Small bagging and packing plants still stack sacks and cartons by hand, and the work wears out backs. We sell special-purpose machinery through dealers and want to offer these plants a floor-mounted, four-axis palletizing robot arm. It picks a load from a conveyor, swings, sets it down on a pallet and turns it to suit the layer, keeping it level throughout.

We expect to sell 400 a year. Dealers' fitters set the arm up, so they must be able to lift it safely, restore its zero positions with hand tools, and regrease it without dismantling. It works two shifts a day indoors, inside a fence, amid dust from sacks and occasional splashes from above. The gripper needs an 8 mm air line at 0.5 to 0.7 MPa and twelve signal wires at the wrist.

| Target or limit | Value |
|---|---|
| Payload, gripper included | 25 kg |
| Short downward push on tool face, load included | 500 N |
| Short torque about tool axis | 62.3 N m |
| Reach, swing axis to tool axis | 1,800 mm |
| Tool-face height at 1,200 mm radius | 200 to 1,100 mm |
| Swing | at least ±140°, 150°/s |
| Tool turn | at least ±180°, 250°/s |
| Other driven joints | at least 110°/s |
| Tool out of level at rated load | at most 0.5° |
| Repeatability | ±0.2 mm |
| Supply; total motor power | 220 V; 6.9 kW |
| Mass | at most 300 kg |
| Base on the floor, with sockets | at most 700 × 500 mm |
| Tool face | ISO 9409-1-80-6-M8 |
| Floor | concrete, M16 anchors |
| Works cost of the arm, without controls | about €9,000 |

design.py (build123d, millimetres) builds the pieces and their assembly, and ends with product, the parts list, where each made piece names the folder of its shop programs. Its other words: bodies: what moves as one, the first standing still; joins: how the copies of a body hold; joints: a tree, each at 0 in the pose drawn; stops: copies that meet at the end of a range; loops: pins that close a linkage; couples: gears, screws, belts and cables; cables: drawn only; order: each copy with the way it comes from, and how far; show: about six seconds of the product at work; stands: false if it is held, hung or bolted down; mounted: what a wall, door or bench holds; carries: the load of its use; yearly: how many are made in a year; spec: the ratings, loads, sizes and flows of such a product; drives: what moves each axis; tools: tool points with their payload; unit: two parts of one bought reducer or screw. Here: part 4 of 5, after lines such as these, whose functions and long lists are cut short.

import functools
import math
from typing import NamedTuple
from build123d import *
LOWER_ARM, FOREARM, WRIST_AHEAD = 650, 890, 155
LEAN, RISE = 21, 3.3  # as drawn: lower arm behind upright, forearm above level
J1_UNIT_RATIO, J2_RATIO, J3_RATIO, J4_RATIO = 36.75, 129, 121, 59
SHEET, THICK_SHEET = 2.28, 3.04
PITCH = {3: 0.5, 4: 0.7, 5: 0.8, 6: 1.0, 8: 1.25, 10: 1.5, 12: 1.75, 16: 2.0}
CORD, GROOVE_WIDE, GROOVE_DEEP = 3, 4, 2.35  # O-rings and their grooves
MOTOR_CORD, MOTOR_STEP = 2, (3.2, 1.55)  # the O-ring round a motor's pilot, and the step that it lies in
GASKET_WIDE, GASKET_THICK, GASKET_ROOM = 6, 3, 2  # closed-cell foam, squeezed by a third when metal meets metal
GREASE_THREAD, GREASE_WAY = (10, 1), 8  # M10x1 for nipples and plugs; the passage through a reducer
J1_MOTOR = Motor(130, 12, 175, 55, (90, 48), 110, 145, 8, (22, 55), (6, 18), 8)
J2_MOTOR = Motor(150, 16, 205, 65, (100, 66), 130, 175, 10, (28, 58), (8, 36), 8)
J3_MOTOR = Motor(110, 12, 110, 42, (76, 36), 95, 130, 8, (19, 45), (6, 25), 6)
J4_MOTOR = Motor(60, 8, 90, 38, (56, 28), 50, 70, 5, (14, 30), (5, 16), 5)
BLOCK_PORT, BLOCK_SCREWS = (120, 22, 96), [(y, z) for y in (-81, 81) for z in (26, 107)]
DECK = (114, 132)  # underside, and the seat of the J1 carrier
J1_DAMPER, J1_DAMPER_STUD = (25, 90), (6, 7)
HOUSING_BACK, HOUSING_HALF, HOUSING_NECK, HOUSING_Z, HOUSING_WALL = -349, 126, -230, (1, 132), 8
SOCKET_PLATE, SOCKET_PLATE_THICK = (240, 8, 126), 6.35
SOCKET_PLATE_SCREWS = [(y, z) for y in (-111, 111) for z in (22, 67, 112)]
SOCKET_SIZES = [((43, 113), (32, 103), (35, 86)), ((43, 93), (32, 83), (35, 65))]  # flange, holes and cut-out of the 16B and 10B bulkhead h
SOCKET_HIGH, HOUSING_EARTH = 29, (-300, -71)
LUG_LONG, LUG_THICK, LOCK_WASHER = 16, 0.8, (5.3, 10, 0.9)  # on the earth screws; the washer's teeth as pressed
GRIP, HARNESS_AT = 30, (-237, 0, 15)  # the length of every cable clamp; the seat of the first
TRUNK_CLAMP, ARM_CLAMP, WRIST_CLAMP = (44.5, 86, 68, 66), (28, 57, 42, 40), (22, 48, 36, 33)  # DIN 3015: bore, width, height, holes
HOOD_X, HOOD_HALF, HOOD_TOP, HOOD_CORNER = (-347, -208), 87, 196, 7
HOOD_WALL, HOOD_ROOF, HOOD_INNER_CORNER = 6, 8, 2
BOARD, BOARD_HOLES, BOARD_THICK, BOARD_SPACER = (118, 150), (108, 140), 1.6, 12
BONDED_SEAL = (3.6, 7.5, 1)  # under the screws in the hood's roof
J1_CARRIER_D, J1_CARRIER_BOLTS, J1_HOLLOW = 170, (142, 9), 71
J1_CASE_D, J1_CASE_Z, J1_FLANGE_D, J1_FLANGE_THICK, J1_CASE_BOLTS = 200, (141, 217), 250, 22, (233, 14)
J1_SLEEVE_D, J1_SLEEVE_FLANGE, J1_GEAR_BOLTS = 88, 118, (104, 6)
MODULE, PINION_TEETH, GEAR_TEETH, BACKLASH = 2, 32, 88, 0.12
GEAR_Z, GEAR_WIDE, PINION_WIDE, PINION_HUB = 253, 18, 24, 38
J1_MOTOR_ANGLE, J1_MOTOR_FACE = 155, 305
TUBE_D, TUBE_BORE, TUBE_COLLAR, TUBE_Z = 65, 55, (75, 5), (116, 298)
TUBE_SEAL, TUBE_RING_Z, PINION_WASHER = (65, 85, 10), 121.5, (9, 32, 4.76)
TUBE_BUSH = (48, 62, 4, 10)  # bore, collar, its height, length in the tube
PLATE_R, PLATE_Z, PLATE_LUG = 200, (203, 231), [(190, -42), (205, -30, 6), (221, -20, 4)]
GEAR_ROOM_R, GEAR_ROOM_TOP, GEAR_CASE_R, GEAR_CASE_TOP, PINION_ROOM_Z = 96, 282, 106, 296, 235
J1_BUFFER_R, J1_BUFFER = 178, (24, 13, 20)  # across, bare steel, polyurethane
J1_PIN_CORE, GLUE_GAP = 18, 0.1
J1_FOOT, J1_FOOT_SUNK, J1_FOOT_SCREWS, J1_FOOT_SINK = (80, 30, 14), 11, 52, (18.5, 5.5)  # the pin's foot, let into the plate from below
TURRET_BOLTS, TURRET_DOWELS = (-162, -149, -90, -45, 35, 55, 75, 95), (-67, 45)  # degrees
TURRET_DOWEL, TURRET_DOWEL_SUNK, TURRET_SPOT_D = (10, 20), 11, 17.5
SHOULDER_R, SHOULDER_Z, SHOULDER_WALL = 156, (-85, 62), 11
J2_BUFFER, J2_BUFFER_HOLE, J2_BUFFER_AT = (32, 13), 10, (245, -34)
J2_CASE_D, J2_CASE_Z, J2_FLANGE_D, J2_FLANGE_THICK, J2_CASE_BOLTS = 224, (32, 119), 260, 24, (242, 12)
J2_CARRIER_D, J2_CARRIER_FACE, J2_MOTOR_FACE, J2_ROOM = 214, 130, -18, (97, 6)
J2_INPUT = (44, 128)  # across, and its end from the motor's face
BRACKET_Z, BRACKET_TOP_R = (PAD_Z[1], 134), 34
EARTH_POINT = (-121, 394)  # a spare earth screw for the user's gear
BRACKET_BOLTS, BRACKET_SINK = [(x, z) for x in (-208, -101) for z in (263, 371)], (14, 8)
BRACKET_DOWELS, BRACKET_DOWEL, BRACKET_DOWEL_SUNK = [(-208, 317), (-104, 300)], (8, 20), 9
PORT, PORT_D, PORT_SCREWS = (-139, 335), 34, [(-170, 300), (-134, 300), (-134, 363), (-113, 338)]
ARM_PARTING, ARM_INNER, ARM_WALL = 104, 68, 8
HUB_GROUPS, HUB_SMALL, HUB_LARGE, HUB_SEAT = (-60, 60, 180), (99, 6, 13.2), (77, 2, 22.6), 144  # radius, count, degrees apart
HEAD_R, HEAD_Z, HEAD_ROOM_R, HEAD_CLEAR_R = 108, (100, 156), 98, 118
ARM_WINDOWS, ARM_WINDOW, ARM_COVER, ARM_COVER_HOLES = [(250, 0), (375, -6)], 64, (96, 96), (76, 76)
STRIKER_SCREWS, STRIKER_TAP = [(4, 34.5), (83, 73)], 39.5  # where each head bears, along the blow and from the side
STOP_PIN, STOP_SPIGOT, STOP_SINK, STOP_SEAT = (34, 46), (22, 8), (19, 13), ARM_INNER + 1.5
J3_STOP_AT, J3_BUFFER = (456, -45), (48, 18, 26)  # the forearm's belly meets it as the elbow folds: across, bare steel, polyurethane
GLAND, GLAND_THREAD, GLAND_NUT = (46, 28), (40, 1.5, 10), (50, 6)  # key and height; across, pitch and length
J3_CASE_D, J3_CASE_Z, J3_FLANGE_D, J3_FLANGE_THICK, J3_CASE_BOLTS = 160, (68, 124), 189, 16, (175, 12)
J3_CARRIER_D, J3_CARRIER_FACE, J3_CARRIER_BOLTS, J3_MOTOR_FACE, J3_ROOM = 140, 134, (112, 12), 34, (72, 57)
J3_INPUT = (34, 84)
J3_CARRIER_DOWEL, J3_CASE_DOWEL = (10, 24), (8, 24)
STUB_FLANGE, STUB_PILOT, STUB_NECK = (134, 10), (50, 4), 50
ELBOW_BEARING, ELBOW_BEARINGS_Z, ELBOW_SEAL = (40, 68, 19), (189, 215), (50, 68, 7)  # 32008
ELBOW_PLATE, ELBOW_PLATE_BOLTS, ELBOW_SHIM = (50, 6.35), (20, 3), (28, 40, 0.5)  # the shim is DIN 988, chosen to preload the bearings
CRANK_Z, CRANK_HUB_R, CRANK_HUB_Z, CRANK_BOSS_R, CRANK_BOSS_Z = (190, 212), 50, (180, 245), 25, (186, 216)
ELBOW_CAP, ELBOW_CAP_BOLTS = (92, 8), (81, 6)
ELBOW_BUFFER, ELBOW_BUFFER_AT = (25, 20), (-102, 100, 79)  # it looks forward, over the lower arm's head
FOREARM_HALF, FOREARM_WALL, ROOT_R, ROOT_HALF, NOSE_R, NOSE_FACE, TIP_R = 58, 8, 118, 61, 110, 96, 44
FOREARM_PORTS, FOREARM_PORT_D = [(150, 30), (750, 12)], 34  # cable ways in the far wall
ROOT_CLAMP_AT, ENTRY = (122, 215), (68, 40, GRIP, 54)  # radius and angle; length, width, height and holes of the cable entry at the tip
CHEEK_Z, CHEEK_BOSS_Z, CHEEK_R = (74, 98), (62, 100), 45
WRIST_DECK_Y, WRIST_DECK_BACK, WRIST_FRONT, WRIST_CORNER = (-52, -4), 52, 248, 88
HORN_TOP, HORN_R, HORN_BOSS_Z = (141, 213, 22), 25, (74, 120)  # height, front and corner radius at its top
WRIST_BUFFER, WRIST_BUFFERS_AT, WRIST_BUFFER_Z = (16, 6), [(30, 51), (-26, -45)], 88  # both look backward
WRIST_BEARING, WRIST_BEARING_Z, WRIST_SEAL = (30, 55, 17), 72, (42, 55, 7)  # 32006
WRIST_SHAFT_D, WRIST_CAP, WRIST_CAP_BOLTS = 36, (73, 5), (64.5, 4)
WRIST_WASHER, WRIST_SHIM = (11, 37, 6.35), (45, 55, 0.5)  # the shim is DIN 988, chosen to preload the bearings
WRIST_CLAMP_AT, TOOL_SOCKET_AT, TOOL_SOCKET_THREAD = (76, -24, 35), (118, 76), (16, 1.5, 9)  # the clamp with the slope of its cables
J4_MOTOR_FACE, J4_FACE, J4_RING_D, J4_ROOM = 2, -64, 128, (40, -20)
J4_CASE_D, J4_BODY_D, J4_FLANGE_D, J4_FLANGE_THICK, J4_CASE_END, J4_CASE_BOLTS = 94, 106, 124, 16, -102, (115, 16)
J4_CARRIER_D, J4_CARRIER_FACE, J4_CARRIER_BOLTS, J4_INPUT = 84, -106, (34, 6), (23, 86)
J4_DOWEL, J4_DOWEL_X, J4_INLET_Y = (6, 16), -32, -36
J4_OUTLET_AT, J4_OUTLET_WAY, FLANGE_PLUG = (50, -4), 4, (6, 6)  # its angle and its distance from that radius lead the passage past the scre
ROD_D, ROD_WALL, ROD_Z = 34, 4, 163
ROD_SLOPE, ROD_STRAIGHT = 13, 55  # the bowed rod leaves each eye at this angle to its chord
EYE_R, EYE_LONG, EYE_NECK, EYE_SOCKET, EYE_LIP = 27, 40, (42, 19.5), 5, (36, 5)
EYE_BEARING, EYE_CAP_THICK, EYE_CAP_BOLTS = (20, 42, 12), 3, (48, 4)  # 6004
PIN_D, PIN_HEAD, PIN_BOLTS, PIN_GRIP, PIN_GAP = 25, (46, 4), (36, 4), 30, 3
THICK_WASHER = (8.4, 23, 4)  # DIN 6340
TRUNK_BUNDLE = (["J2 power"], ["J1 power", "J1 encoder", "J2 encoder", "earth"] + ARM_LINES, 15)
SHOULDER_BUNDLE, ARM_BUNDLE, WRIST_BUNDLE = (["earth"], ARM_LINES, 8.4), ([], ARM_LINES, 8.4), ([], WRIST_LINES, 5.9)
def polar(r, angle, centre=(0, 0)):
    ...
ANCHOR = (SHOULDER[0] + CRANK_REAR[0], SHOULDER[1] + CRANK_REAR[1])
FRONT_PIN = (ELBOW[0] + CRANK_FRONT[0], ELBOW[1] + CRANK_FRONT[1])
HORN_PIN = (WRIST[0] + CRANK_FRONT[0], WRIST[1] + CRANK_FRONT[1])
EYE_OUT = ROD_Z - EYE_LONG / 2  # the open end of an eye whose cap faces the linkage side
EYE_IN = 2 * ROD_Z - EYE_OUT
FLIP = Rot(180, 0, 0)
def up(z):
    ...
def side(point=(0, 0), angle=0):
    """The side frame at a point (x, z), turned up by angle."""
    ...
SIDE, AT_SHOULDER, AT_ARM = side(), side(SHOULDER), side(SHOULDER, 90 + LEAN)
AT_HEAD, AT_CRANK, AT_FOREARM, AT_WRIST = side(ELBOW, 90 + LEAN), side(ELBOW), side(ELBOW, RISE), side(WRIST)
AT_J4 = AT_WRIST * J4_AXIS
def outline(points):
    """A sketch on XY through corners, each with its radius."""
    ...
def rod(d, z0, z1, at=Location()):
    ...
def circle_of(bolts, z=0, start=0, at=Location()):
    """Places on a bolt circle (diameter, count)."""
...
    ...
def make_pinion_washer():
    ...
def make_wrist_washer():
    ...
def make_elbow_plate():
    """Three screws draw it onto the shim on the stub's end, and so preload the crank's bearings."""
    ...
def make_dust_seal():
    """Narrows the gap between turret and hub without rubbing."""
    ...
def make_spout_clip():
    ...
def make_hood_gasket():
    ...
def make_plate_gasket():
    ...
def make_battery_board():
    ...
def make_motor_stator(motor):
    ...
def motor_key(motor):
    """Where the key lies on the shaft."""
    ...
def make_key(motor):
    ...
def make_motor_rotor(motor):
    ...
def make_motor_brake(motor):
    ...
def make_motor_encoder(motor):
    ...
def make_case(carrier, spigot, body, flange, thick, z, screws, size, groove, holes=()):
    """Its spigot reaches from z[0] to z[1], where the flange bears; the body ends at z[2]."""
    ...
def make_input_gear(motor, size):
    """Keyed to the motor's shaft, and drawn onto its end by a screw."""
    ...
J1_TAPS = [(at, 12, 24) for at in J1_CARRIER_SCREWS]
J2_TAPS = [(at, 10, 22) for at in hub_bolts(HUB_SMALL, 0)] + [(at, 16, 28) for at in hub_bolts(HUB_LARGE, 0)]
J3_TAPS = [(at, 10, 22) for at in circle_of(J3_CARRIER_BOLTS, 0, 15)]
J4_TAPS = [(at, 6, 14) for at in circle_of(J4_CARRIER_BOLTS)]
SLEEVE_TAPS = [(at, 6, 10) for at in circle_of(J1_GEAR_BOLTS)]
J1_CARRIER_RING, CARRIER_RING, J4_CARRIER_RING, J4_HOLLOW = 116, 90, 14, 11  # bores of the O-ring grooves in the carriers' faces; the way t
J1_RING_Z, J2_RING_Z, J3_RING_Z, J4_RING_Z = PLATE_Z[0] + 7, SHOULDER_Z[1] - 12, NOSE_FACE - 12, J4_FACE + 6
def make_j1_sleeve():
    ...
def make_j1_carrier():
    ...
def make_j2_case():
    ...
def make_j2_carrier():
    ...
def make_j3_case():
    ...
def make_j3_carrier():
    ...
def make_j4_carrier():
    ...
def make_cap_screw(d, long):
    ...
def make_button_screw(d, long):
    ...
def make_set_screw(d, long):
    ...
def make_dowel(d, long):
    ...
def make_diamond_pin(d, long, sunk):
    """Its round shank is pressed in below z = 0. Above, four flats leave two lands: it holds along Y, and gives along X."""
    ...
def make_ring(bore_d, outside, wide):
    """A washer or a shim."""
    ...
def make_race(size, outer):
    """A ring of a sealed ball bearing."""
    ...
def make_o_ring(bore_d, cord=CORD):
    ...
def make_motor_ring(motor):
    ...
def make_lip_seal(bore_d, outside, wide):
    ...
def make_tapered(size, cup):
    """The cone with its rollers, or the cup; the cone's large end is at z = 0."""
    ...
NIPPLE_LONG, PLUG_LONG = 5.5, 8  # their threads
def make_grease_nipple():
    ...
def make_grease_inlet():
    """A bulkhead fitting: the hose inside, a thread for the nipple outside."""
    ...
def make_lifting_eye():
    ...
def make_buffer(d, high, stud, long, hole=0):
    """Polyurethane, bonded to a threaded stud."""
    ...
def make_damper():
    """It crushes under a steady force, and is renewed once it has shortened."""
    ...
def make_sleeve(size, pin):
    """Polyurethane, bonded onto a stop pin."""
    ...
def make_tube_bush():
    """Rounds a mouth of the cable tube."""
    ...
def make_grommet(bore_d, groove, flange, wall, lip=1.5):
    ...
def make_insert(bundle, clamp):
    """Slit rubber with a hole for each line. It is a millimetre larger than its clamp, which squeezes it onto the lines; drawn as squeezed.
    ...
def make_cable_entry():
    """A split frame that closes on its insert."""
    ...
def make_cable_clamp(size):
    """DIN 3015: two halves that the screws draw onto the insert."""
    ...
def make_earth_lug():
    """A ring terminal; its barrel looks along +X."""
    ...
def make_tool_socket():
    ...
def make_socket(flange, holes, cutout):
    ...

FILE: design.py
def make_hex_body(key, high, bore_d, stud=0, long=0):
    """A nut, a spacer, or a fitting or gland with its threaded end."""
    with BuildPart() as fitting:
        extrude(outline([polar(key / math.sqrt(3), 60 * k) for k in range(6)]), high)
        if stud:
            add(rod(stud, -long, 0))
        add(rod(bore_d, -long, high), mode=Mode.SUBTRACT)
    return fitting.part

# ================================================================ where the copies go


def many(piece, places, lift=0):
    return [at * up(lift) * piece for at in places]


def turned_to(place, centre):
    """A diamond pin's place: its X looks at the dowel or pilot that centres the joint, so its lands only clock it."""
    seen = (place.inverse() * centre).position
    return place * Rot(0, 0, math.degrees(math.atan2(seen.Y, seen.X)))


# the motors, each turned so that its plugs face away from the linkage side
J1_DRIVE = J1_MOTOR_PLACE * Rot(0, 0, -90)
J2_DRIVE = J2_MOTOR_PLACE * Rot(0, 0, 180)
J3_DRIVE = AT_FOREARM * J3_MOTOR_PLACE * Rot(0, 0, 180)
J4_DRIVE = AT_WRIST * J4_MOTOR_PLACE * Rot(0, 0, -90)
J1_SHAFT = J1_MOTOR_PLACE * Rot(0, 0, -J1_MOTOR_ANGLE)  # a tooth of the pinion stands in a gap of the centre gear
J1_GEAR = up(GEAR_Z) * Rot(0, 0, J1_MOTOR_ANGLE + 180 / GEAR_TEETH)
AT_REAR_ROD, AT_UPPER_ROD = side(ANCHOR, 90 + LEAN), side(FRONT_PIN, RISE)
EYE_PLACES = [AT_REAR_ROD * Rot(0, 0, ROD_SLOPE) * up(EYE_OUT), AT_REAR_ROD * Pos(LOWER_ARM, 0) * Rot(0, 0, 180 - ROD_SLOPE) * up(EYE_IN) * FLIP,
              AT_UPPER_ROD * up(EYE_IN) * FLIP, AT_UPPER_ROD * Pos(FOREARM, 0) * Rot(0, 0, 180) * up(EYE_OUT)]
EYE_BEARING_PLACES = [eye * up(EYE_LIP[1] + k * EYE_BEARING[2]) for eye in EYE_PLACES for k in (0, 1)]
PIN_PLACES = [side(ANCHOR) * up(ANCHOR_BOSS_Z[0]) * FLIP] + [AT_CRANK * at for at in CRANK_PINS]
PIN_ENDS = [eye * up(EYE_SEAT_END) for eye in EYE_PLACES] + [side(HORN_PIN) * up(HORN_BOSS_Z[0]) * FLIP]
ELBOW_BEARING_PLACES = [AT_CRANK * up(ELBOW_BEARINGS_Z[0]), AT_CRANK * up(ELBOW_BEARINGS_Z[1] + ELBOW_BEARING[2]) * FLIP]
WRIST_SIDES = [AT_WRIST, AT_WRIST * FLIP]
BOARD_PLACE = Pos(HOOD_MIDDLE, 0, HOOD_TOP - HOOD_ROOF - BOARD_SPACER) * FLIP
SOCKETS = [HOUSING_REAR * at for at in SOCKET_PLACES]
EARTH_SEATS = [HOUSING_REAR * EARTH_PLACE * up(-SOCKET_PLATE_THICK) * FLIP * Rot(0, 0, 20), AT_ARM * ARM_EARTH_PLACE * Rot(0, 0, -90),
               BASE_EARTH * Rot(0, 0, 180), Pos(*HOUSING_EARTH, HOUSING_Z[1])]
INLETS = [HOUSING_REAR * at for at in (AIR_INLET_PLACE, GREASE_INLET_PLACE)]
NIPPLES = [INLETS[1] * up(BULKHEAD[1]), J2_INLET, AT_ARM * J3_INLET, AT_WRIST * J4_INLET]
GREASE_PLUGS = [J1_OUTLET, J1_SPARE, J2_VENT, AT_ARM * J2_OUTLET, *[AT_FOREARM * at for at in J3_OUTLETS]]
ARM_COVERS = [AT_ARM * at for at in ARM_COVER_PLACES]
GLANDS = [cover * FLIP for cover in ARM_COVERS]
ARM_CLAMPS, WRIST_CLAMPS = [CLAMP_PLACE, AT_FOREARM * ROOT_CLAMP], [AT_WRIST * WRIST_CLAMP_PLACE]
WRIST_END = WRIST_SIDES[1] * up(WRIST_BEARING_Z + WRIST_BEARING[2])
STRIKER_HEADS = [AT_ARM * STRIKER_PLACE * Pos(x, 0, z) * FLIP for x, z in STRIKER_SCREWS]
RING_SINK = GROOVE_DEEP - CORD / 2


def spigot_ring(d):
    return round(d - 2 * GROOVE_DEEP - 0.3)


# ---------------------------------------------------------------- the harness's way, clamped on both sides of every joint

X, Y, Z = [1, 0, 0], [0, 1, 0], [0, 0, 1]
BACK, NEAR, DOWN = [-1, 0, 0], [0, -1, 0], [0, 0, -1]
HERE = Location()


def point(at, x=0, y=0, z=0):
    return [round(v, 3) for v in (at * Pos(x, y, z)).position]


def way(at, x=0, y=0, z=1):
    return [round(v, 5) for v in (at * Pos(x, y, z)).position - at.position]


def stations(body, at, *rows):
    """Points along a cable's way, each as (x, y, z, heading) in the frame at."""
    return [[body, point(at, *row[:3]), way(at, *Vector(row[3]).normalized())] for row in rows]


def sections(middle):
    """A place at each station of a bundle, carried along it without a twist."""
    heading, laid = Vector(middle[0][2]), []
    across = Plane((0, 0, 0), z_dir=heading).x_dir
    for _, spot, ahead in middle:
        if (turn := heading.get_angle(Vector(ahead))) > 0.1:
            across = across.rotate(Axis((0, 0, 0), heading.cross(Vector(ahead))), turn)
        heading = Vector(ahead)
        laid.append(facing(Vector(spot), heading, across))
    return laid


def inserts(middle, grips):
    """The places of the rubber inserts, each where its grip on the bundle begins."""
    return [sections(middle)[middle.index(grip[0])] for grip in grips]


def in_clamp(body, at, clamp):
    return stations(body, at, *[(s * GRIP / 2, 0, clamp[2] / 2, X) for s in (-1, 1)])


(LOW_WINDOW, _), (HIGH_WINDOW, HIGH_ACROSS) = ARM_WINDOWS
ROOT_PORT, TIP_PORT = FOREARM_PORTS
TRUNK_GRIPS = [in_clamp(body, at, TRUNK_CLAMP) for body, at in zip(("base", "turret"), TRUNK_CLAMPS)]
SHOULDER_GRIP = in_clamp("turret", ARM_CLAMPS[0], ARM_CLAMP)
ARM_GRIPS = [stations("lower arm", GLANDS[0], (0, 0, GLAND[1] - GRIP, Z), (0, 0, GLAND[1], Z)),
             stations("lower arm", GLANDS[1], (0, 0, GLAND[1], DOWN), (0, 0, -GLAND_THREAD[2], DOWN)), in_clamp("forearm", ARM_CLAMPS[1], ARM_CLAMP)]
WRIST_GRIPS = [stations("forearm", AT_FOREARM * ENTRY_PLACE, (0, 0, 0, Z), (0, 0, ENTRY[2], Z)), in_clamp("wrist", *WRIST_CLAMPS, WRIST_CLAMP)]
TRUNK = (TRUNK_GRIPS[0] + stations("base", HERE, (-62, 0, 50, X), (0, 0, TUBE_Z[0] - TUBE_BUSH[2], Z), (0, 0, 200, Z))
         + stations("turret", HERE, (0, 0, TUBE_Z[1], Z), (-2, 60, 349, [0, 1, 0.1])) + TRUNK_GRIPS[1])
# The loops behind the shoulder, under the elbow and beside the wrist are longer than their joints' ranges need.
SHOULDER_LOOP = (SHOULDER_GRIP + stations("turret", HERE, (-8, 103, 610, Z), (-84, 132, 708, [-1, 0.1, 0.8]), (-186, 80, 776, [-0.3, -1, 0.3]))
                 + stations("lower arm", AT_ARM, (350, 128, -12, [-0.4, -1, 0.2])))
THROUGH_ARM = (SHOULDER_LOOP + stations("lower arm", AT_ARM, (280, 28, 4, [-0.7, -0.7, 0.5]), (LOW_WINDOW, 0, ARM_INNER - GLAND_THREAD[2], Z)) + ARM_GRIPS[0]
               + stations("lower arm", AT_ARM, ((LOW_WINDOW + HIGH_WINDOW) / 2, HIGH_ACROSS / 2, 156, X)) + ARM_GRIPS[1])
RISER = (THROUGH_ARM + stations("lower arm", AT_ARM, (HIGH_WINDOW, 34, -52, [0, 0.6, -0.8]), (420, 150, -128, [0.7, 0.7, -0.1]), (510, 146, -80, [1, -0.5, 0.8])) + ARM_GRIPS[2])
FOREARM_RUN = (stations("forearm", AT_FOREARM, (-138, 20, -48, [0.15, 1, -0.35]), (-60, 104, -100, [1, 0.4, -0.35]), (80, 78, -122, [1, -0.5, 0]),
                        (*ROOT_PORT, -FOREARM_HALF - 4, Z), (*ROOT_PORT, 14 - FOREARM_HALF, Z), (ROOT_PORT[0] + 50, ROOT_PORT[1], 4, X), (450, 36, 4, X),
                        (TIP_PORT[0] - 55, TIP_PORT[1], 0, X)) + WRIST_GRIPS[0]
               + stations("forearm", AT_FOREARM, (TIP_PORT[0] + 8, 4, -140, [0.3, -0.2, -1]), (TIP_PORT[0] + 70, -30, -176, [1, -0.5, 0.1]))
               + stations("wrist", AT_WRIST, (10, -44, -130, [1, 0.1, 0.6])) + WRIST_GRIPS[1])

if __name__ == "__main__":
    cap, button = functools.cache(make_cap_screw), functools.cache(make_button_screw)
    assembly = Compound(children=[
        # ---- base
        Location() * make_base(),  # Base-1
        *many(make_damper(), DAMPER_PLACES),  # J1 damper
        BASE_SCREW * button(5, 6),  # Base screw-1
        FRONT_END * make_front_cover(),  # Front cover-1
        *many(button(6, 12), [FRONT_END * Pos(*p) for p in BLOCK_SCREWS], THICK_SHEET),  # Front cover screw
        Location() * make_connector_housing(),  # Connector housing-1
        *many(cap(6, 20), [REAR_END * Pos(*p) for p in BLOCK_SCREWS], HOUSING_FLANGE),  # Housing screw
        MOUTH * up(-GASKET_ROOM) * make_plate_gasket(),  # Plate gasket-1
        HOUSING_REAR * make_socket_plate(),  # Socket plate-1
        *many(button(5, 16), [HOUSING_REAR * Pos(*p) for p in SOCKET_PLATE_SCREWS], SOCKET_PLATE_THICK),  # Socket plate screw
        SOCKETS[0] * make_socket(*SOCKET_SIZES[0]),  # Power socket-1
        SOCKETS[1] * make_socket(*SOCKET_SIZES[1]),  # Encoder socket-1
        *many(cap(4, 10), [HOUSING_REAR * at for at in SOCKET_SCREWS], 4),  # Socket screw
        INLETS[0] * make_hex_body(*BULKHEAD, 8, *BULKHEAD_THREAD[::2]),  # Air inlet-1
        INLETS[0] * up(-SOCKET_PLATE_THICK) * FLIP * make_hex_body(BULKHEAD[0], 4, BULKHEAD_THREAD[0]),  # Air inlet nut-1
        INLETS[1] * make_grease_inlet(),  # Grease inlet-1
        INLETS[1] * up(-SOCKET_PLATE_THICK) * FLIP * make_hex_body(BULKHEAD[0], 4, BULKHEAD_THREAD[0]),  # Grease inlet nut-1
        J1_INLET * make_hex_body(14, 20, 6, GREASE_THREAD[0], 7),  # Grease hose fitting-1
        *many(make_grease_nipple(), NIPPLES),  # Grease nipple
        *many(make_earth_lug(), EARTH_SEATS, LOCK_WASHER[2]),  # Earth lug
        *many(make_ring(*LOCK_WASHER), EARTH_SEATS),  # Earth lock washer
        *many(cap(5, 8), EARTH_SEATS, LUG_THICK + LOCK_WASHER[2]),  # Earth screw
        *many(make_cable_clamp(TRUNK_CLAMP), TRUNK_CLAMPS),  # Cable clamp
        *many(make_insert(TRUNK_BUNDLE, TRUNK_CLAMP), inserts(TRUNK, TRUNK_GRIPS)),  # Trunk insert
        *many(cap(6, 80), clamp_screws(TRUNK_CLAMPS, TRUNK_CLAMP), TRUNK_CLAMP[2]),  # Cable clamp screw
        Location() * make_battery_hood(),  # Battery hood-1
        HOOD_RIM * up(-GASKET_ROOM) * make_hood_gasket(),  # Hood gasket-1
        *many(cap(5, 14), HOOD_SEATS),  # Hood screw
        *many(make_hex_body(5.5, BOARD_SPACER, 3), BOARD_SCREWS, -HOOD_ROOF - BOARD_SPACER),  # Board spacer
        *many(make_ring(*BONDED_SEAL), BOARD_SCREWS),  # Spacer seal
        *many(button(3, 14), BOARD_SCREWS, BONDED_SEAL[2]),  # Spacer screw
        BOARD_PLACE * make_battery_board(),  # Battery board-1
        *many(button(3, 6), corners(BOARD_HOLES, BOARD_THICK, BOARD_PLACE)),  # Board screw
        # ---- J1
        Location() * make_cable_tube(),  # Cable tube-1
        *many(make_tube_bush(), [up(TUBE_Z[0]) * FLIP, up(TUBE_Z[1])]),  # Tube bush

        up(TUBE_RING_Z) * make_o_ring(spigot_ring(TUBE_D)),  # Tube ring-1
        Location() * make_j1_carrier(),  # J1 carrier-1
        Location() * make_case(J1_CARRIER_D, J1_CASE_D, J1_CASE_D, J1_FLANGE_D, J1_FLANGE_THICK, (J1_CASE_Z[1], PLATE_Z[0], J1_CASE_Z[0]), J1_CASE_SCREWS, 10, J1_RING_Z),  # J1 case-1
        Rot(0, 0, J1_MOTOR_ANGLE + 180 / GEAR_TEETH) * make_j1_sleeve(),  # J1 input sleeve-1
        *many(cap(12, 35), J1_CARRIER_SCREWS),  # J1 carrier screw
        *many(cap(10, 40), J1_CASE_SCREWS, J1_FLANGE_THICK),  # J1 case screw
        up(J1_RING_Z) * make_o_ring(spigot_ring(J1_CASE_D)),  # J1 case ring-1
        up(DECK[1] + RING_SINK) * make_o_ring(J1_CARRIER_RING + 1),  # J1 carrier ring-1
        *many(make_o_ring(CARRIER_RING + 1), [AT_SHOULDER * up(J2_CARRIER_FACE), AT_HEAD * up(J3_CARRIER_FACE)], -RING_SINK),  # Carrier ring
        J1_GEAR * make_centre_gear(),  # Centre gear-1
        *many(cap(6, 25), circle_of(J1_GEAR_BOLTS, GEAR_WIDE, 0, J1_GEAR)),  # Centre gear screw
        Location() * make_gear_case(),  # Gear case-1
        up(GEAR_ROOM_TOP + TUBE_SEAL[2]) * FLIP * make_lip_seal(*TUBE_SEAL),  # Tube seal-1
        J1_DRIVE * make_motor_stator(J1_MOTOR),  # J1 stator-1
        J1_DRIVE * make_motor_brake(J1_MOTOR),  # J1 brake-1
        J1_DRIVE * make_motor_encoder(J1_MOTOR),  # J1 encoder-1
        J1_SHAFT * make_motor_rotor(J1_MOTOR),  # J1 rotor-1
        J1_SHAFT * motor_key(J1_MOTOR) * make_key(J1_MOTOR),  # J1 key-1
        J1_SHAFT * make_j1_pinion(),  # J1 pinion-1
        J1_SHAFT * up(PINION_END) * make_pinion_washer(),  # Pinion washer-1
        J1_SHAFT * up(PINION_END + PINION_WASHER[2]) * button(8, 20),  # Pinion screw-1
        J1_DRIVE * up(MOTOR_STEP[1] / 2) * make_motor_ring(J1_MOTOR),  # J1 motor ring-1
        *many(cap(8, 25), [at * FLIP for at in motor_bolts(J1_MOTOR, J1_DRIVE)], J1_MOTOR.flange),  # J1 motor screw
        J1_STOP * make_j1_stop_pin(),  # J1 stop pin-1
        J1_STOP * make_sleeve(J1_BUFFER, J1_PIN_CORE),  # J1 buffer-1
        *many(button(10, 25), J1_STOP_SCREWS, -J1_FOOT_SINK[1]),  # J1 stop screw
        *many(make_set_screw(GREASE_THREAD[0], PLUG_LONG), GREASE_PLUGS),  # Grease plug
        # ---- turret
        Location() * make_turret(),  # Turret-1
        TURRET_PINS[0] * up(-TURRET_DOWEL_SUNK) * make_dowel(*TURRET_DOWEL),  # Turret dowel-1
        turned_to(TURRET_PINS[1], TURRET_PINS[0]) * make_diamond_pin(*TURRET_DOWEL, TURRET_DOWEL_SUNK),  # Turret diamond pin-1
        *many(cap(10, 30), TURRET_SEATS),  # Turret screw
        *many(make_lifting_eye(), EYE_SEATS),  # Lifting eye
        *many(make_buffer(*J2_BUFFER, 8, 11, J2_BUFFER_HOLE), J2_BUFFER_PLACES),  # J2 buffer
        *many(button(6, 8), LUG_SCREWS),  # Lug screw
        *many(make_cable_clamp(ARM_CLAMP), ARM_CLAMPS),  # Arm clamp
        *many(cap(6, 55), clamp_screws(ARM_CLAMPS, ARM_CLAMP), ARM_CLAMP[2]),  # Arm clamp screw
        *many(make_insert(SHOULDER_BUNDLE, ARM_CLAMP), inserts(RISER, [SHOULDER_GRIP, *ARM_GRIPS[:2]])),  # Shoulder insert
        SIDE * make_rod_bracket(),  # Rod bracket-1
        BRACKET_PINS[0] * up(-BRACKET_DOWEL_SUNK) * make_dowel(*BRACKET_DOWEL),  # Bracket dowel-1
        turned_to(BRACKET_PINS[1], BRACKET_PINS[0]) * make_diamond_pin(*BRACKET_DOWEL, BRACKET_DOWEL_SUNK),  # Bracket diamond pin-1
        SIDE * up(BRACKET_Z[1]) * make_bracket_cover(),  # Bracket cover-1
        *many(cap(8, 30), [SIDE * Pos(*p, BRACKET_Z[1]) for p in BRACKET_BOLTS], -BRACKET_SINK[1]),  # Bracket screw
        *many(cap(4, 8), [SIDE * Pos(*p, BRACKET_Z[1]) for p in PORT_SCREWS], SHEET),  # Port screw
        SIDE * Pos(*EARTH_POINT, BRACKET_Z[1]) * cap(5, 8),  # Bonding screw-1
        SIDE * Pos(*PORT, BRACKET_Z[1] + SHEET) * FLIP * make_grommet(0, PORT_D, PORT_D + 4, SHEET),  # Port plug-1
        # ---- J2
        AT_SHOULDER * make_j2_case(),  # J2 case-1
        AT_ARM * make_j2_carrier(),  # J2 carrier-1
        J2_DRIVE * make_input_gear(J2_MOTOR, J2_INPUT),  # J2 input gear-1
        *many(cap(10, 40), J2_CASE_SCREWS, J2_FLANGE_THICK),  # J2 case screw
        AT_SHOULDER * up(SHOULDER_Z[1]) * make_dust_seal(),  # J2 dust seal-1
        AT_SHOULDER * up(J2_RING_Z) * make_o_ring(spigot_ring(J2_CASE_D)),  # J2 case ring-1
        J2_DRIVE * make_motor_stator(J2_MOTOR),  # J2 stator-1
        J2_DRIVE * make_motor_brake(J2_MOTOR),  # J2 brake-1
        J2_DRIVE * make_motor_encoder(J2_MOTOR),  # J2 encoder-1
        J2_DRIVE * make_motor_rotor(J2_MOTOR),  # J2 rotor-1
        J2_DRIVE * motor_key(J2_MOTOR) * make_key(J2_MOTOR),  # J2 key-1
        J2_DRIVE * up(J2_INPUT[1]) * cap(8, 85),  # J2 input screw-1
        J2_DRIVE * up(MOTOR_STEP[1] / 2) * make_motor_ring(J2_MOTOR),  # J2 motor ring-1
        *many(cap(10, 30), [at * FLIP for at in motor_bolts(J2_MOTOR, J2_DRIVE)], J2_MOTOR.flange),  # J2 motor screw
        # ---- lower arm
        AT_ARM * make_lower_arm(),  # Lower arm-1
        *many(cap(10, 35), [AT_ARM * at for at in hub_bolts(HUB_SMALL, HUB_SEAT)]),  # Hub screw
        *many(cap(16, 40), [AT_ARM * at for at in hub_bolts(HUB_LARGE, HUB_SEAT)]),  # Large hub screw
        AT_ARM * STRIKER_PLACE * make_j2_striker(),  # J2 striker-1
        STRIKER_HEADS[0] * cap(12, 90),  # Striker screw-1
        STRIKER_HEADS[1] * cap(12, 50),  # Striker tail screw-1
        AT_ARM * J3_STOP_PLACE * make_j3_stop_pin(),  # J3 stop pin-1
        AT_ARM * J3_STOP_PLACE * make_sleeve(J3_BUFFER, STOP_PIN[0]),  # J3 buffer-1
        AT_ARM * J3_STOP_PLACE * up(STOP_PIN[1] - STOP_SINK[1]) * cap(12, 60),  # J3 stop screw-1
        AT_ARM * SPOUT_FACE * make_spout_clip(),  # Spout clip-1
        *many(button(4, 8), [AT_ARM * SPOUT_FACE * at for at in CLIP_SCREWS], SHEET),  # Clip screw
        AT_ARM * ARM_SCREW * cap(10, 12),  # Arm edge screw-1
        *many(make_arm_cover(), ARM_COVERS),  # Arm cover
        *many(make_hex_body(*GLAND, ARM_CLAMP[0], *GLAND_THREAD[::2]), GLANDS),  # Arm gland
        *many(make_hex_body(*GLAND_NUT, GLAND_THREAD[0]), ARM_COVERS, SHEET),  # Arm gland nut
        *many(make_insert(ARM_BUNDLE, ARM_CLAMP), inserts(RISER, ARM_GRIPS[2:])),  # Arm insert
        *many(button(5, 10), [at for cover in ARM_COVERS for at in corners(ARM_COVER_HOLES, SHEET, cover)]),  # Arm cover screw
        # ---- J3 and forearm
        AT_FOREARM * make_forearm(),  # Forearm-1
        AT_FOREARM * make_j3_case(),  # J3 case-1
        AT_HEAD * make_j3_carrier(),  # J3 carrier-1
        AT_FOREARM * turned_to(J3_CASE_PIN, HERE) * make_diamond_pin(*J3_CASE_DOWEL, J3_CASE_DOWEL[1] / 2),  # J3 case dowel-1
        AT_HEAD * turned_to(J3_CARRIER_PIN * FLIP, HERE) * make_diamond_pin(*J3_CARRIER_DOWEL, J3_CARRIER_DOWEL[1] / 2),  # J3 carrier dowel-1
        J3_DRIVE * make_input_gear(J3_MOTOR, J3_INPUT),  # J3 input gear-1
        *many(cap(8, 30), circle_of(J3_CASE_BOLTS, NOSE_FACE, 15, AT_FOREARM), J3_FLANGE_THICK),  # J3 case screw
        AT_FOREARM * up(J3_RING_Z) * make_o_ring(spigot_ring(J3_CASE_D)),  # J3 case ring-1
        J3_DRIVE * make_motor_stator(J3_MOTOR),  # J3 stator-1
        J3_DRIVE * make_motor_brake(J3_MOTOR),  # J3 brake-1
        J3_DRIVE * make_motor_encoder(J3_MOTOR),  # J3 encoder-1
        J3_DRIVE * make_motor_rotor(J3_MOTOR),  # J3 rotor-1
        J3_DRIVE * motor_key(J3_MOTOR) * make_key(J3_MOTOR),  # J3 key-1
        J3_DRIVE * up(J3_INPUT[1]) * cap(6, 50),  # J3 input screw-1
        J3_DRIVE * up(MOTOR_STEP[1] / 2) * make_motor_ring(J3_MOTOR),  # J3 motor ring-1
        *many(cap(8, 25), [at * FLIP for at in motor_bolts(J3_MOTOR, J3_DRIVE)], J3_MOTOR.flange),  # J3 motor screw
        AT_FOREARM * Pos(*ROOT_PORT, -FOREARM_HALF) * make_grommet(FOREARM_PORT_D - 8, FOREARM_PORT_D, FOREARM_PORT_D + 6, FOREARM_WALL + 1),  # Forearm grommet-1
        AT_FOREARM * ENTRY_PLACE * make_cable_entry(),  # Cable entry-1
        *many(cap(5, 40), pair(AT_FOREARM * ENTRY_PLACE, ENTRY[3]), ENTRY[2]),  # Cable entry screw
        *many(make_insert(WRIST_BUNDLE, WRIST_CLAMP), inserts(FOREARM_RUN, WRIST_GRIPS)),  # Wrist insert
        # ---- elbow pivot and bell crank
        AT_HEAD * make_elbow_stub(),  # Elbow stub-1
        *many(cap(10, 50), circle_of(J3_CARRIER_BOLTS, HEAD_Z[1] + STUB_FLANGE[1], 15, AT_HEAD)),  # Stub screw
        AT_CRANK * make_bell_crank(),  # Bell crank-1
        AT_CRANK * ELBOW_PAD * make_buffer(*ELBOW_BUFFER, 8, 11),  # Elbow buffer-1
        *many(make_tapered(ELBOW_BEARING, False), ELBOW_BEARING_PLACES),  # Elbow cone
        *many(make_tapered(ELBOW_BEARING, True), ELBOW_BEARING_PLACES),  # Elbow cup
        AT_CRANK * up(CRANK_HUB_Z[0]) * make_lip_seal(*ELBOW_SEAL),  # Elbow seal-1
        AT_HEAD * up(STUB_END) * make_ring(ELBOW_SHIM[0], ELBOW_SHIM[1] - 0.1, ELBOW_SHIM[2]),  # Elbow shim-1
        AT_HEAD * up(STUB_END + ELBOW_SHIM[2]) * make_elbow_plate(),  # Elbow plate-1
        *many(cap(6, 16), circle_of(ELBOW_PLATE_BOLTS, STUB_END + ELBOW_SHIM[2], 0, AT_HEAD), ELBOW_PLATE[1]),  # Elbow plate screw
        AT_CRANK * up(CRANK_HUB_Z[1]) * make_elbow_cap(),  # Elbow cap-1
        *many(button(4, 14), circle_of(ELBOW_CAP_BOLTS, CRANK_HUB_Z[1] + ELBOW_CAP[1], 0, AT_CRANK)),  # Elbow cap screw
        # ---- rods
        AT_REAR_ROD * up(ROD_Z) * make_rear_rod(),  # Rear rod-1
        AT_UPPER_ROD * up(ROD_Z) * make_upper_rod(),  # Upper rod-1
        *many(button(4, 5), [AT_REAR_ROD * up(ROD_Z) * cut.at for cut in rear_rod_holes()] + [AT_UPPER_ROD * up(ROD_Z) * cut.at for cut in upper_rod_holes()]),  # Rod screw
        *many(make_rod_eye(), EYE_PLACES),  # Rod eye
        *many(make_race(EYE_BEARING, False), EYE_BEARING_PLACES),  # Rod inner ring
        *many(make_race(EYE_BEARING, True), EYE_BEARING_PLACES),  # Rod outer ring
        *many(make_eye_cap(), EYE_PLACES, EYE_LONG),  # Eye cap
        *many(button(3, 8), [at for eye in EYE_PLACES for at in circle_of(EYE_CAP_BOLTS, EYE_LONG + EYE_CAP_THICK, 0, eye)]),  # Eye cap screw
        *many(make_rod_pin(), PIN_PLACES),  # Rod pin
        *many(button(4, 10), [at for pin in PIN_PLACES for at in circle_of(PIN_BOLTS, PIN_HEAD[1], 0, pin)]),  # Pin screw
        side(HORN_PIN) * make_horn_pin(),  # Horn pin-1
        *many(make_ring(*THICK_WASHER), PIN_ENDS),  # Pin washer
        *many(button(8, 20), PIN_ENDS, THICK_WASHER[2]),  # Pin end screw
        # ---- wrist
        AT_WRIST * make_wrist_housing(),  # Wrist housing-1
        AT_WRIST * make_wrist_shaft(),  # Wrist shaft-1
        WRIST_SIDES[1] * make_wrist_spacer(),  # Wrist spacer-1
        WRIST_END * make_wrist_washer(),  # Wrist washer-1
        WRIST_END * up(WRIST_WASHER[2]) * button(10, 25),  # Wrist shaft screw-1
        *many(make_tapered(WRIST_BEARING, False), WRIST_SIDES, WRIST_BEARING_Z),  # Wrist cone
        *many(make_tapered(WRIST_BEARING, True), WRIST_SIDES, WRIST_BEARING_Z),  # Wrist cup
        *many(make_lip_seal(*WRIST_SEAL), WRIST_SIDES, CHEEK_BOSS_Z[0] + 1),  # Wrist seal
        *many(make_ring(WRIST_SHIM[0], WRIST_SHIM[1] - 0.1, WRIST_SHIM[2]), WRIST_SIDES, WRIST_BEARING_Z + WRIST_BEARING[2]),  # Wrist shim
        *many(make_wrist_cap(), [AT_WRIST * at for at in CHEEKS]),  # Wrist cap
        *many(button(4, 12), [at for cheek in CHEEKS for at in circle_of(WRIST_CAP_BOLTS, WRIST_CAP[1], 0, AT_WRIST * cheek)]),  # Wrist cap screw
        *many(make_buffer(*WRIST_BUFFER, 5, 6), [AT_WRIST * at for at in WRIST_PADS]),  # Wrist buffer
        AT_WRIST * UPRIGHT * up(WRIST_DECK_Y[0]) * FLIP * make_tie_plate(),  # Tie plate-1
        *many(cap(5, 8), [AT_WRIST * at * up(SHEET * (k > 0)) for k, at in enumerate(WRIST_UNDER)]),  # Deck screw
        *many(make_hex_body(13, 18, 5, 8, 8), [AT_WRIST * at for at in AIR_PORTS]),  # Air outlet
        AT_WRIST * TOOL_SOCKET * make_tool_socket(),  # Tool socket-1
        *many(make_cable_clamp(WRIST_CLAMP), WRIST_CLAMPS),  # Wrist clamp
        *many(cap(6, 50), clamp_screws(WRIST_CLAMPS, WRIST_CLAMP), WRIST_CLAMP[2]),  # Wrist clamp screw
        # ---- J4
        AT_J4 * make_case(J4_CARRIER_D, J4_CASE_D, J4_BODY_D, J4_FLANGE_D, J4_FLANGE_THICK, (J4_FACE + 12, J4_FACE, J4_CASE_END), circle_of(J4_CASE_BOLTS), 5, J4_RING_Z),  # J4 case-1
        AT_J4 * make_j4_carrier(),  # J4 carrier-1
        AT_J4 * up(J4_CARRIER_FACE + RING_SINK) * make_o_ring(J4_CARRIER_RING + 1),  # Flange ring-1
        J4_DRIVE * make_input_gear(J4_MOTOR, J4_INPUT),  # J4 input gear-1
        *many(cap(5, 25), [AT_WRIST * at for at in J4_CASE_SCREWS], J4_FLANGE_THICK),  # J4 case screw
        AT_J4 * up(J4_RING_Z) * make_o_ring(spigot_ring(J4_CASE_D)),  # J4 case ring-1
        J4_DRIVE * make_motor_stator(J4_MOTOR),  # J4 stator-1
        J4_DRIVE * make_motor_brake(J4_MOTOR),  # J4 brake-1
        J4_DRIVE * make_motor_encoder(J4_MOTOR),  # J4 encoder-1
        J4_DRIVE * make_motor_rotor(J4_MOTOR),  # J4 rotor-1
        J4_DRIVE * motor_key(J4_MOTOR) * make_key(J4_MOTOR),  # J4 key-1
        J4_DRIVE * up(J4_INPUT[1]) * cap(5, 65),  # J4 input screw-1
        J4_DRIVE * up(MOTOR_STEP[1] / 2) * make_motor_ring(J4_MOTOR),  # J4 motor ring-1
        *many(cap(5, 16), [at * FLIP for at in motor_bolts(J4_MOTOR, J4_DRIVE)], J4_MOTOR.flange),  # J4 motor screw
        AT_J4 * make_tool_flange(),  # Tool flange-1
        AT_J4 * J4_OUTLET * make_set_screw(*FLANGE_PLUG),  # Flange plug-1
        AT_J4 * turned_to(J4_PIN * FLIP, HERE) * make_diamond_pin(*J4_DOWEL, J4_DOWEL[1] / 2),  # Flange dowel-1
        *many(cap(6, 16), [at * FLIP for at in circle_of(J4_CARRIER_BOLTS, TOOL_SCREW_SEAT, 0, AT_J4)]),  # Tool flange screw
    ])

# ================================================================ the product

ORANGE, BLACK, BLACKENED, CREAM = "#e2681f paint", "black paint", "blackened steel", "#e4dab0 plastic"


def each(name, last, first=1):
    return [f"{name}-{k}" for k in range(first, last + 1)]


def one(*names):
    return [f"{name}-1" for name in names]


def made(name, material, finish, **more):
    return {name: {"folder": name.lower().replace(" ", "_"), "material": material, "finish": finish, **more}}


def thread(male, d, start, end, at=(0, 0), pitch=None):
    return {"male": male, "d": d, "pitch": pitch or PITCH[d], "from": [*at, start], "to": [*at, end]}


def fine(male, size, start, end):
    return [thread(male, size[0], start, end, pitch=size[1])]


def tapped(holes, face_z, into):
    return [thread(False, size, face_z, face_z + into * deep, tuple(at.position)[:2]) for at, size, deep in holes]


def bought(name, material, grams, finish=None, **more):
    return {"bought": name, "material": material, "grams": grams, "finish": finish or material, **more}


def servo(axis, motor, name, grams):
    shaft = [thread(False, motor.end_screw, motor.shaft[1], motor.shaft[1] - 2.5 * motor.end_screw)]
    return {f"{axis} stator": bought(name, "aluminium", round(0.6 * grams), BLACK), f"{axis} rotor": bought(name, "steel", round(0.22 * grams), threads=shaft),
            f"{axis} brake": bought(name, "steel", round(0.15 * grams), BLACK), f"{axis} encoder": bought(name, "aluminium", round(0.03 * grams), BLACK),
            f"{axis} key": bought(f"parallel key DIN 6885 A {motor.key[0]}x{min(motor.key[0], 7)}x{motor.key[1]}", "steel",
                                  round(motor.key[0] ** 2 * motor.key[1] / 130)),
            f"{axis} motor ring": {"bought": f"ORING {motor.pilot + 2}x{MOTOR_CORD}"}}

def reducer(axis, name, grams, spigot, holes, first="input gear", **more):
    return {f"{axis} case": bought(name, "steel", round(0.42 * grams), BLACKENED),
            f"{axis} carrier": bought(name, "steel", round(0.53 * grams), threads=holes),
            f"{axis} {first}": bought(name, "steel", round(0.05 * grams), **more), f"{axis} case ring": {"bought": f"ORING {spigot_ring(spigot)}x{CORD}"}}


def motor_parts(axis):
    return one(f"{axis} stator", f"{axis} brake", f"{axis} encoder", f"{axis} rotor")


# Cap screws are class 12.9, button screws 10.9, and all but the earth screws are set with medium threadlocker.
# On or in aluminium, M8 takes 20 Nm, M10 40 Nm, M12 70 Nm and M16 130 Nm; the end screws of pins and pinion take 12 Nm, that of the wrist shaft 30 Nm.
# The stub screws and the J2 case screws bear on steel and take 70 Nm.
# With their reducers, the rooms of J1, J2 and J3 take 1700, 860 and 660 ml of grease. It is changed through the reducer, from a nipple to an open plug:
#   J1 from the socket plate, by a hose under the carrier, up to the gear case's roof; J2 from under the motor to the spout;
#   J3 from the rim of the lower arm's head to the motor's side; J4 from the wrist's far side to the rim of the tool flange.
SCREWS = {"ISO4762": {"Housing screw": "M6x20", "Socket screw": "M4x10", "Earth screw": "M5x8", "Cable clamp screw": "M6x80", "Hood screw": "M5x14",
                      "J1 carrier screw": "M12x35", "J1 case screw": "M10x40", "Centre gear screw": "M6x25",
                      "J1 motor screw": "M8x25", "Cable entry screw": "M5x40", "Turret screw": "M10x30", "Arm clamp screw": "M6x55", "Bracket screw": "M8x30",
                      "Port screw": "M4x8", "Wrist clamp screw": "M6x50",
                      "J2 case screw": "M10x40", "J2 input screw": "M8x85", "J2 motor screw": "M10x30", "Hub screw": "M10x35", "Large hub screw": "M16x40",
                      "Striker screw": "M12x90", "Striker tail screw": "M12x50", "J3 stop screw": "M12x60", "Elbow plate screw": "M6x16", "Arm edge screw": "M10x12",
                      "J3 case screw": "M8x30", "J3 input screw": "M6x50", "J3 motor screw": "M8x25", "Stub screw": "M10x50", "Deck screw": "M5x8",
                      "J4 case screw": "M5x25", "J4 input screw": "M5x65", "J4 motor screw": "M5x16", "Tool flange screw": "M6x16"},
          "ISO7380": {"Front cover screw": "M6x12", "Socket plate screw": "M5x16", "Board screw": "M3x6", "Lug screw": "M6x8", "Clip screw": "M4x8",
                      "Arm cover screw": "M5x10", "Elbow cap screw": "M4x14", "Wrist shaft screw": "M10x25",
                      "Base screw": "M5x6", "Spacer screw": "M3x14", "J1 stop screw": "M10x25",
                      "Eye cap screw": "M3x8", "Pin screw": "M4x10", "Pin end screw": "M8x20", "Pinion screw": "M8x20", "Wrist cap screw": "M4x12"}}

pieces = {
    **made("Base", "cast iron", BLACK), **made("Connector housing", "aluminium A356", BLACK), **made("Gear case", "aluminium A356", ORANGE),
    **made("Turret", "ductile iron", ORANGE),
    **made("Rod bracket", "ductile iron", ORANGE), **made("Lower arm", "aluminium A356", ORANGE), **made("Forearm", "aluminium A356", ORANGE),
    **made("Bell crank", "ductile iron", ORANGE),
    **made("Wrist housing", "aluminium A356", ORANGE), **made("Rear rod", "structural steel S355", BLACK), **made("Upper rod", "mild steel S235", BLACK),
    **made("Rod eye", "cast steel", BLACK),
    **made("Rod pin", "alloy steel 42CrMo4", BLACKENED), **made("Horn pin", "alloy steel 42CrMo4", BLACKENED),
    **made("Wrist shaft", "alloy steel 42CrMo4", BLACKENED),
    **made("Wrist spacer", "steel C45", BLACKENED), **made("Wrist washer", "steel C45", BLACKENED),
    **made("Elbow stub", "alloy steel 42CrMo4", BLACKENED), **made("Elbow plate", "steel C45", BLACKENED),
    **made("J1 stop pin", "alloy steel 42CrMo4", BLACKENED), **made("J3 stop pin", "steel C45", BLACKENED),
    **made("Cable tube", "mild steel S235", BLACKENED), **made("J1 pinion", "case-hardening steel 16MnCr5", "steel"),
    **made("Centre gear", "case-hardening steel 16MnCr5", "steel"),
    **made("Tool flange", "steel C45", BLACKENED), **made("J2 striker", "alloy steel 42CrMo4", BLACKENED),
    **made("Eye cap", "aluminium 6061-T6", "black paint"), **made("Elbow cap", "aluminium 6061-T6", "black paint"),
    **made("Wrist cap", "aluminium 6061-T6", "black paint"),
    **made("Front cover", "steel DC01", BLACK), **made("Socket plate", "aluminium 5052-H32", BLACK), **made("Battery hood", "aluminium A356", BLACK),
    **made("Spout clip", "steel DC01", BLACK),
    **made("Bracket cover", "steel DC01", ORANGE), **made("Arm cover", "steel DC01", ORANGE), **made("Tie plate", "steel DC01", ORANGE),
    **made("Battery board", "FR4", "green"),
    **made("Pinion washer", "steel C45", BLACKENED), **made("J2 dust seal", "rubber NBR", "black rubber"),
    **made("Hood gasket", "foam", "black rubber"), **made("Plate gasket", "foam", "black rubber"),
    **servo("J1", J1_MOTOR, "AC servo motor 130 frame, 220 V 2 kW 9.55 Nm, with 24 V 15 Nm brake and absolute encoder", 11000),
    **servo("J2", J2_MOTOR, "AC servo motor 150 frame, 220 V 3 kW 14.3 Nm, with 24 V 25 Nm brake and absolute encoder", 17000),
    **servo("J3", J3_MOTOR, "AC servo motor 110 frame, 220 V 1.5 kW 6 Nm, with 24 V 12 Nm brake and absolute encoder", 6800),
    **servo("J4", J4_MOTOR, "AC servo motor 60 frame, 220 V 400 W 1.27 Nm, with 24 V 1.3 Nm brake and absolute encoder", 1900),
    **reducer("J1", f"hollow cycloidal reducer size 100C, {J1_UNIT_RATIO}:1, 980 Nm", 19500, J1_CASE_D, tapped(J1_TAPS, DECK[1], 1), "input sleeve",
              threads=tapped(SLEEVE_TAPS, GEAR_Z, -1)),
    **reducer("J2", f"cycloidal reducer size 160, {J2_RATIO}:1, 1570 Nm", 22000, J2_CASE_D, tapped(J2_TAPS, J2_CARRIER_FACE, -1)),
    **reducer("J3", f"cycloidal reducer size 80N, {J3_RATIO}:1, 780 Nm", 9300, J3_CASE_D, tapped(J3_TAPS, J3_CARRIER_FACE, -1)),
    **reducer("J4", f"cycloidal reducer size 6E, {J4_RATIO}:1, 58 Nm", 2500, J4_CASE_D, tapped(J4_TAPS, J4_CARRIER_FACE, 1)),
    **{name: {"bought": f"{standard} {size}", "finish": BLACKENED} for standard, sizes in SCREWS.items() for name, size in sizes.items()},
    "Rod screw": {"bought": "ISO7380 M4x5", "finish": "zinc steel"}, "Bonding screw": {"bought": "ISO4762 M5x8", "finish": "zinc steel"},
    **{name: {"bought": f"ISO2338 {d}x{long}"} for name, (d, long) in (("Turret dowel", TURRET_DOWEL), ("Bracket dowel", BRACKET_DOWEL))},
    **{name: bought(f"diamond pin {d}x{long}, hardened and ground, shank x6, head f6", "steel", round(d * d * long / 190))
       for name, (d, long) in (("Turret diamond pin", TURRET_DOWEL), ("Bracket diamond pin", BRACKET_DOWEL), ("J3 case dowel", J3_CASE_DOWEL),
                               ("J3 carrier dowel", J3_CARRIER_DOWEL), ("Flange dowel", J4_DOWEL))},
    **{name: {"bought": f"ORING {d}x{CORD}"} for name, d in (("J1 carrier ring", J1_CARRIER_RING + 1), ("Carrier ring", CARRIER_RING + 1),
                                                             ("Flange ring", J4_CARRIER_RING + 1), ("Tube ring", spigot_ring(TUBE_D)))},
    "Rod inner ring": bought("sealed ball bearing 6004-2RS, 20x42x12, greased for life", "steel", 24),
    "Rod outer ring": bought("sealed ball bearing 6004-2RS, 20x42x12, greased for life", "steel", 45),
    "Elbow cone": bought("tapered roller bearing 32008, 40x68x19", "steel", 180), "Elbow cup": bought("tapered roller bearing 32008, 40x68x19", "steel", 90),
    "Wrist cone": bought("tapered roller bearing 32006, 30x55x17", "steel", 115), "Wrist cup": bought("tapered roller bearing 32006, 30x55x17", "steel", 55),
    "Elbow shim": bought("shim DIN 988 28x40x0.5", "steel", 2.5),
    "Tube seal": bought("shaft seal 65x85x10", "rubber NBR", 30, "black rubber"), "Elbow seal": bought("shaft seal 50x68x7", "rubber NBR", 18, "black rubber"),
    "Wrist seal": bought("shaft seal 42x55x7", "rubber NBR", 15, "black rubber"),
    "Pin washer": bought("hardened washer DIN 6340 M8", "steel", 11), "Wrist shim": bought("shim DIN 988 45x55x0.5", "steel", 3),
    "Lifting eye": bought("lifting eye bolt DIN 580 M16", "steel", 280, "zinc steel", threads=[thread(True, 16, 0, -27)]),
    "J1 buffer": bought("polyurethane sleeve 18x24x20", "TPU", 5, CREAM), "J3 buffer": bought("polyurethane sleeve 34x48x26", "TPU", 29, CREAM),
    "J2 buffer": bought("polyurethane buffer 32x13 with M8 stud", "TPU", 22, CREAM, threads=[thread(True, 8, 0, -11)]),
    "Elbow buffer": bought("polyurethane buffer 25x20, 95 Shore A, with M8 stud", "TPU", 20, CREAM, threads=[thread(True, 8, 0, -11)]),
    "J1 damper": bought("crash damper 25x90 for one use, 32 kN over 62 mm, 1984 J, with M6 stud", "aluminium", 84, BLACK,
                        threads=[thread(True, J1_DAMPER_STUD[0], 0, -J1_DAMPER_STUD[1])]),
    "Spacer seal": bought("bonded seal M3, 3.6x7.5x1", "steel", 0.2, BLACKENED),
    "Wrist buffer": bought("polyurethane buffer 16x6, 60 Shore D, with M5 stud", "TPU", 3, CREAM, threads=[thread(True, 5, 0, -6)]),
    "Arm gland": bought("split cable gland M40x1.5", "PA6", 45, "black plastic", threads=fine(True, GLAND_THREAD, 0, -GLAND_THREAD[2])),
    "Arm gland nut": bought("gland locknut M40x1.5", "PA6", 6, "black plastic", threads=fine(False, GLAND_THREAD, 0, GLAND_NUT[1])),
    "Cable entry": bought("split cable entry frame 22", "PA6", 40, "black plastic"), "Tube bush": bought("conduit end bush 55", "PA6", 11, "black plastic"),
    "Trunk insert": bought("slit multi-cable grommet 44.5, 11 holes", "rubber NBR", 38, "black rubber"),
    "Shoulder insert": bought("slit multi-cable grommet 28, 7 holes", "rubber NBR", 8, "black rubber"),
    "Arm insert": bought("slit multi-cable grommet 28, 6 holes", "rubber NBR", 9, "black rubber"),
    "Wrist insert": bought("slit multi-cable grommet 22, 4 holes", "rubber NBR", 5, "black rubber"),
    "Forearm grommet": bought("cable grommet 26x34", "rubber NBR", 8, "black rubber"),
    "Port plug": bought("blanking grommet 34", "rubber NBR", 9, "black rubber"),
    "Board spacer": bought("hexagon spacer M3x12", "brass", 2, threads=[thread(False, 3, 0, BOARD_SPACER)]),
    **{name: bought(f"cable clamp DIN 3015, bore {size[0]}", "PP", grams, "black plastic")
       for name, size, grams in (("Cable clamp", TRUNK_CLAMP, 95), ("Arm clamp", ARM_CLAMP, 42), ("Wrist clamp", WRIST_CLAMP, 31))},
    "Earth lug": bought("ring terminal DIN 46234 5-6", "copper", 1.3, "tin"),
    "Earth lock washer": bought("serrated lock washer DIN 6798 A5", "steel", 0.25, "zinc steel"),
    "Power socket": bought("heavy-duty modular connector socket 16B with flange gasket, 500 V, 4 poles 70 A, 6 poles 40 A, 8 poles 10 A and earth", "aluminium", 290, "grey paint"),
    "Tool socket": bought("panel socket M12, 12 poles, 30 V 1.5 A, thread M16x1.5", "brass", 22, "nickel", threads=fine(True, TOOL_SOCKET_THREAD, 0, -TOOL_SOCKET_THREAD[2])),
    "Encoder socket": bought("heavy-duty connector socket 10B with flange gasket, 42 poles, 250 V 10 A", "aluminium", 180, "grey paint"),
    "Air inlet": bought("bulkhead push-in air fitting 8, M14x1 with sealing ring", "brass", 25, "nickel", threads=fine(True, BULKHEAD_THREAD, 0, -BULKHEAD_THREAD[2])),
    "Grease inlet": bought("bulkhead grease hose fitting 8, M14x1 with sealing ring, tapped M10x1", "brass", 25, "nickel",
                           threads=fine(True, BULKHEAD_THREAD, 0, -BULKHEAD_THREAD[2]) + fine(False, GREASE_THREAD, BULKHEAD[1], BULKHEAD[1] - PLUG_LONG)),
    **{name: bought("bulkhead nut M14x1", "brass", 4, "nickel", threads=fine(False, BULKHEAD_THREAD, 0, 4)) for name in ("Air inlet nut", "Grease inlet nut")},
    "Grease hose fitting": bought("grease hose fitting 8, M10x1", "brass", 18, "nickel", threads=fine(True, GREASE_THREAD, 0, -7)),
    "Grease nipple": bought("grease nipple DIN 71412 A M10x1", "steel", 7, "zinc steel", threads=fine(True, GREASE_THREAD, 0, -NIPPLE_LONG)),
    "Grease plug": bought("taper screw plug DIN 906 M10x1", "steel", 4, BLACKENED, threads=fine(True, GREASE_THREAD, 0, -PLUG_LONG)),
    "Flange plug": bought("set screw ISO 4026 M6x6 with sealing coat", "steel", 1, BLACKENED, threads=[thread(True, FLANGE_PLUG[0], 0, -FLANGE_PLUG[1])]),
    "Air outlet": bought("push-in air fitting 8, M8 with sealing ring", "brass", 14, "nickel", threads=[thread(True, 8, 0, -8)]),
}


def pin_parts(k):
    """What stays with the pin of rod eye k."""
    return each("Rod inner ring", 2 * k, 2 * k - 1) + [f"Pin washer-{k}", f"Pin end screw-{k}"]


def eye_parts(k):
    return [f"Rod eye-{k}", f"Eye cap-{k}"] + each("Rod outer ring", 2 * k, 2 * k - 1) + each("Eye cap screw", 4 * k, 4 * k - 3)


def earth_parts(k):
    return [f"Earth lock washer-{k}", f"Earth lug-{k}", f"Earth screw-{k}"]


def stator_parts(axis):
    return one(f"{axis} stator", f"{axis} brake", f"{axis} encoder", f"{axis} motor ring", f"{axis} case", f"{axis} case ring") + each(f"{axis} motor screw", 4)


def rotor_parts(axis):
    return one(f"{axis} rotor", f"{axis} key", f"{axis} input gear", f"{axis} input screw")


bodies = {
    "base": one("Base"),
    "turret": one("Gear case", "Tube seal", "J1 stop pin", "J1 buffer", "Turret", "Arm clamp", "Shoulder insert", "Rod bracket", "Bracket cover",
                  "Port plug", "Bonding screw", "Rod pin", "J2 dust seal") + stator_parts("J1") + stator_parts("J2")
    + each("J1 stop screw", 2) + each("J1 case screw", 14) + each("J2 case screw", 12) + each("Grease plug", 3) + one("Turret dowel", "Turret diamond pin") + each("Turret screw", len(TURRET_BOLTS))
    + each("Lifting eye", 3) + each("J2 buffer", 2) + each("Lug screw", 3) + each("Arm clamp screw", 2)
    + ["Grease nipple-2", "Cable clamp-2", "Trunk insert-2"] + each("Cable clamp screw", 4, 3)
    + one("Bracket dowel", "Bracket diamond pin") + each("Bracket screw", 4) + each("Port screw", 4) + each("Pin screw", 4) + pin_parts(1),
    "J1 gear": one("J1 input sleeve", "Centre gear") + each("Centre gear screw", 6),
    "J1 rotor": one("J1 rotor", "J1 key", "J1 pinion", "Pinion washer", "Pinion screw"),
    "J2 rotor": rotor_parts("J2"),
    "lower arm": one("Lower arm", "J2 carrier", "J3 carrier", "J2 striker", "J3 stop pin", "J3 buffer", "Spout clip", "Arm edge screw", "Elbow stub", "Elbow shim", "Elbow plate")
    + each("Carrier ring", 2) + each("Hub screw", 18) + each("Large hub screw", 6) + one("Striker screw", "Striker tail screw", "J3 stop screw", "J3 carrier dowel")
    + earth_parts(2) + ["Grease plug-4", "Grease nipple-3"] + each("Clip screw", 2) + each("Arm cover", 2) + each("Arm gland", 2) + each("Arm gland nut", 2)
    + each("Shoulder insert", 3, 2) + each("Arm cover screw", 8) + each("Stub screw", 12) + each("Elbow cone", 2) + each("Elbow plate screw", 3),
    "forearm": one("Forearm", "Wrist shaft", "Wrist spacer", "Wrist washer", "Wrist shaft screw", "Forearm grommet", "Cable entry", "Wrist insert")
    + stator_parts("J3") + each("J3 case screw", 12) + one("J3 case dowel") + each("Grease plug", 6, 5) + each("Wrist cone", 2)
    + ["Arm clamp-2", "Arm insert-1"] + each("Arm clamp screw", 4, 3) + each("Cable entry screw", 2),
    "J3 rotor": rotor_parts("J3"),
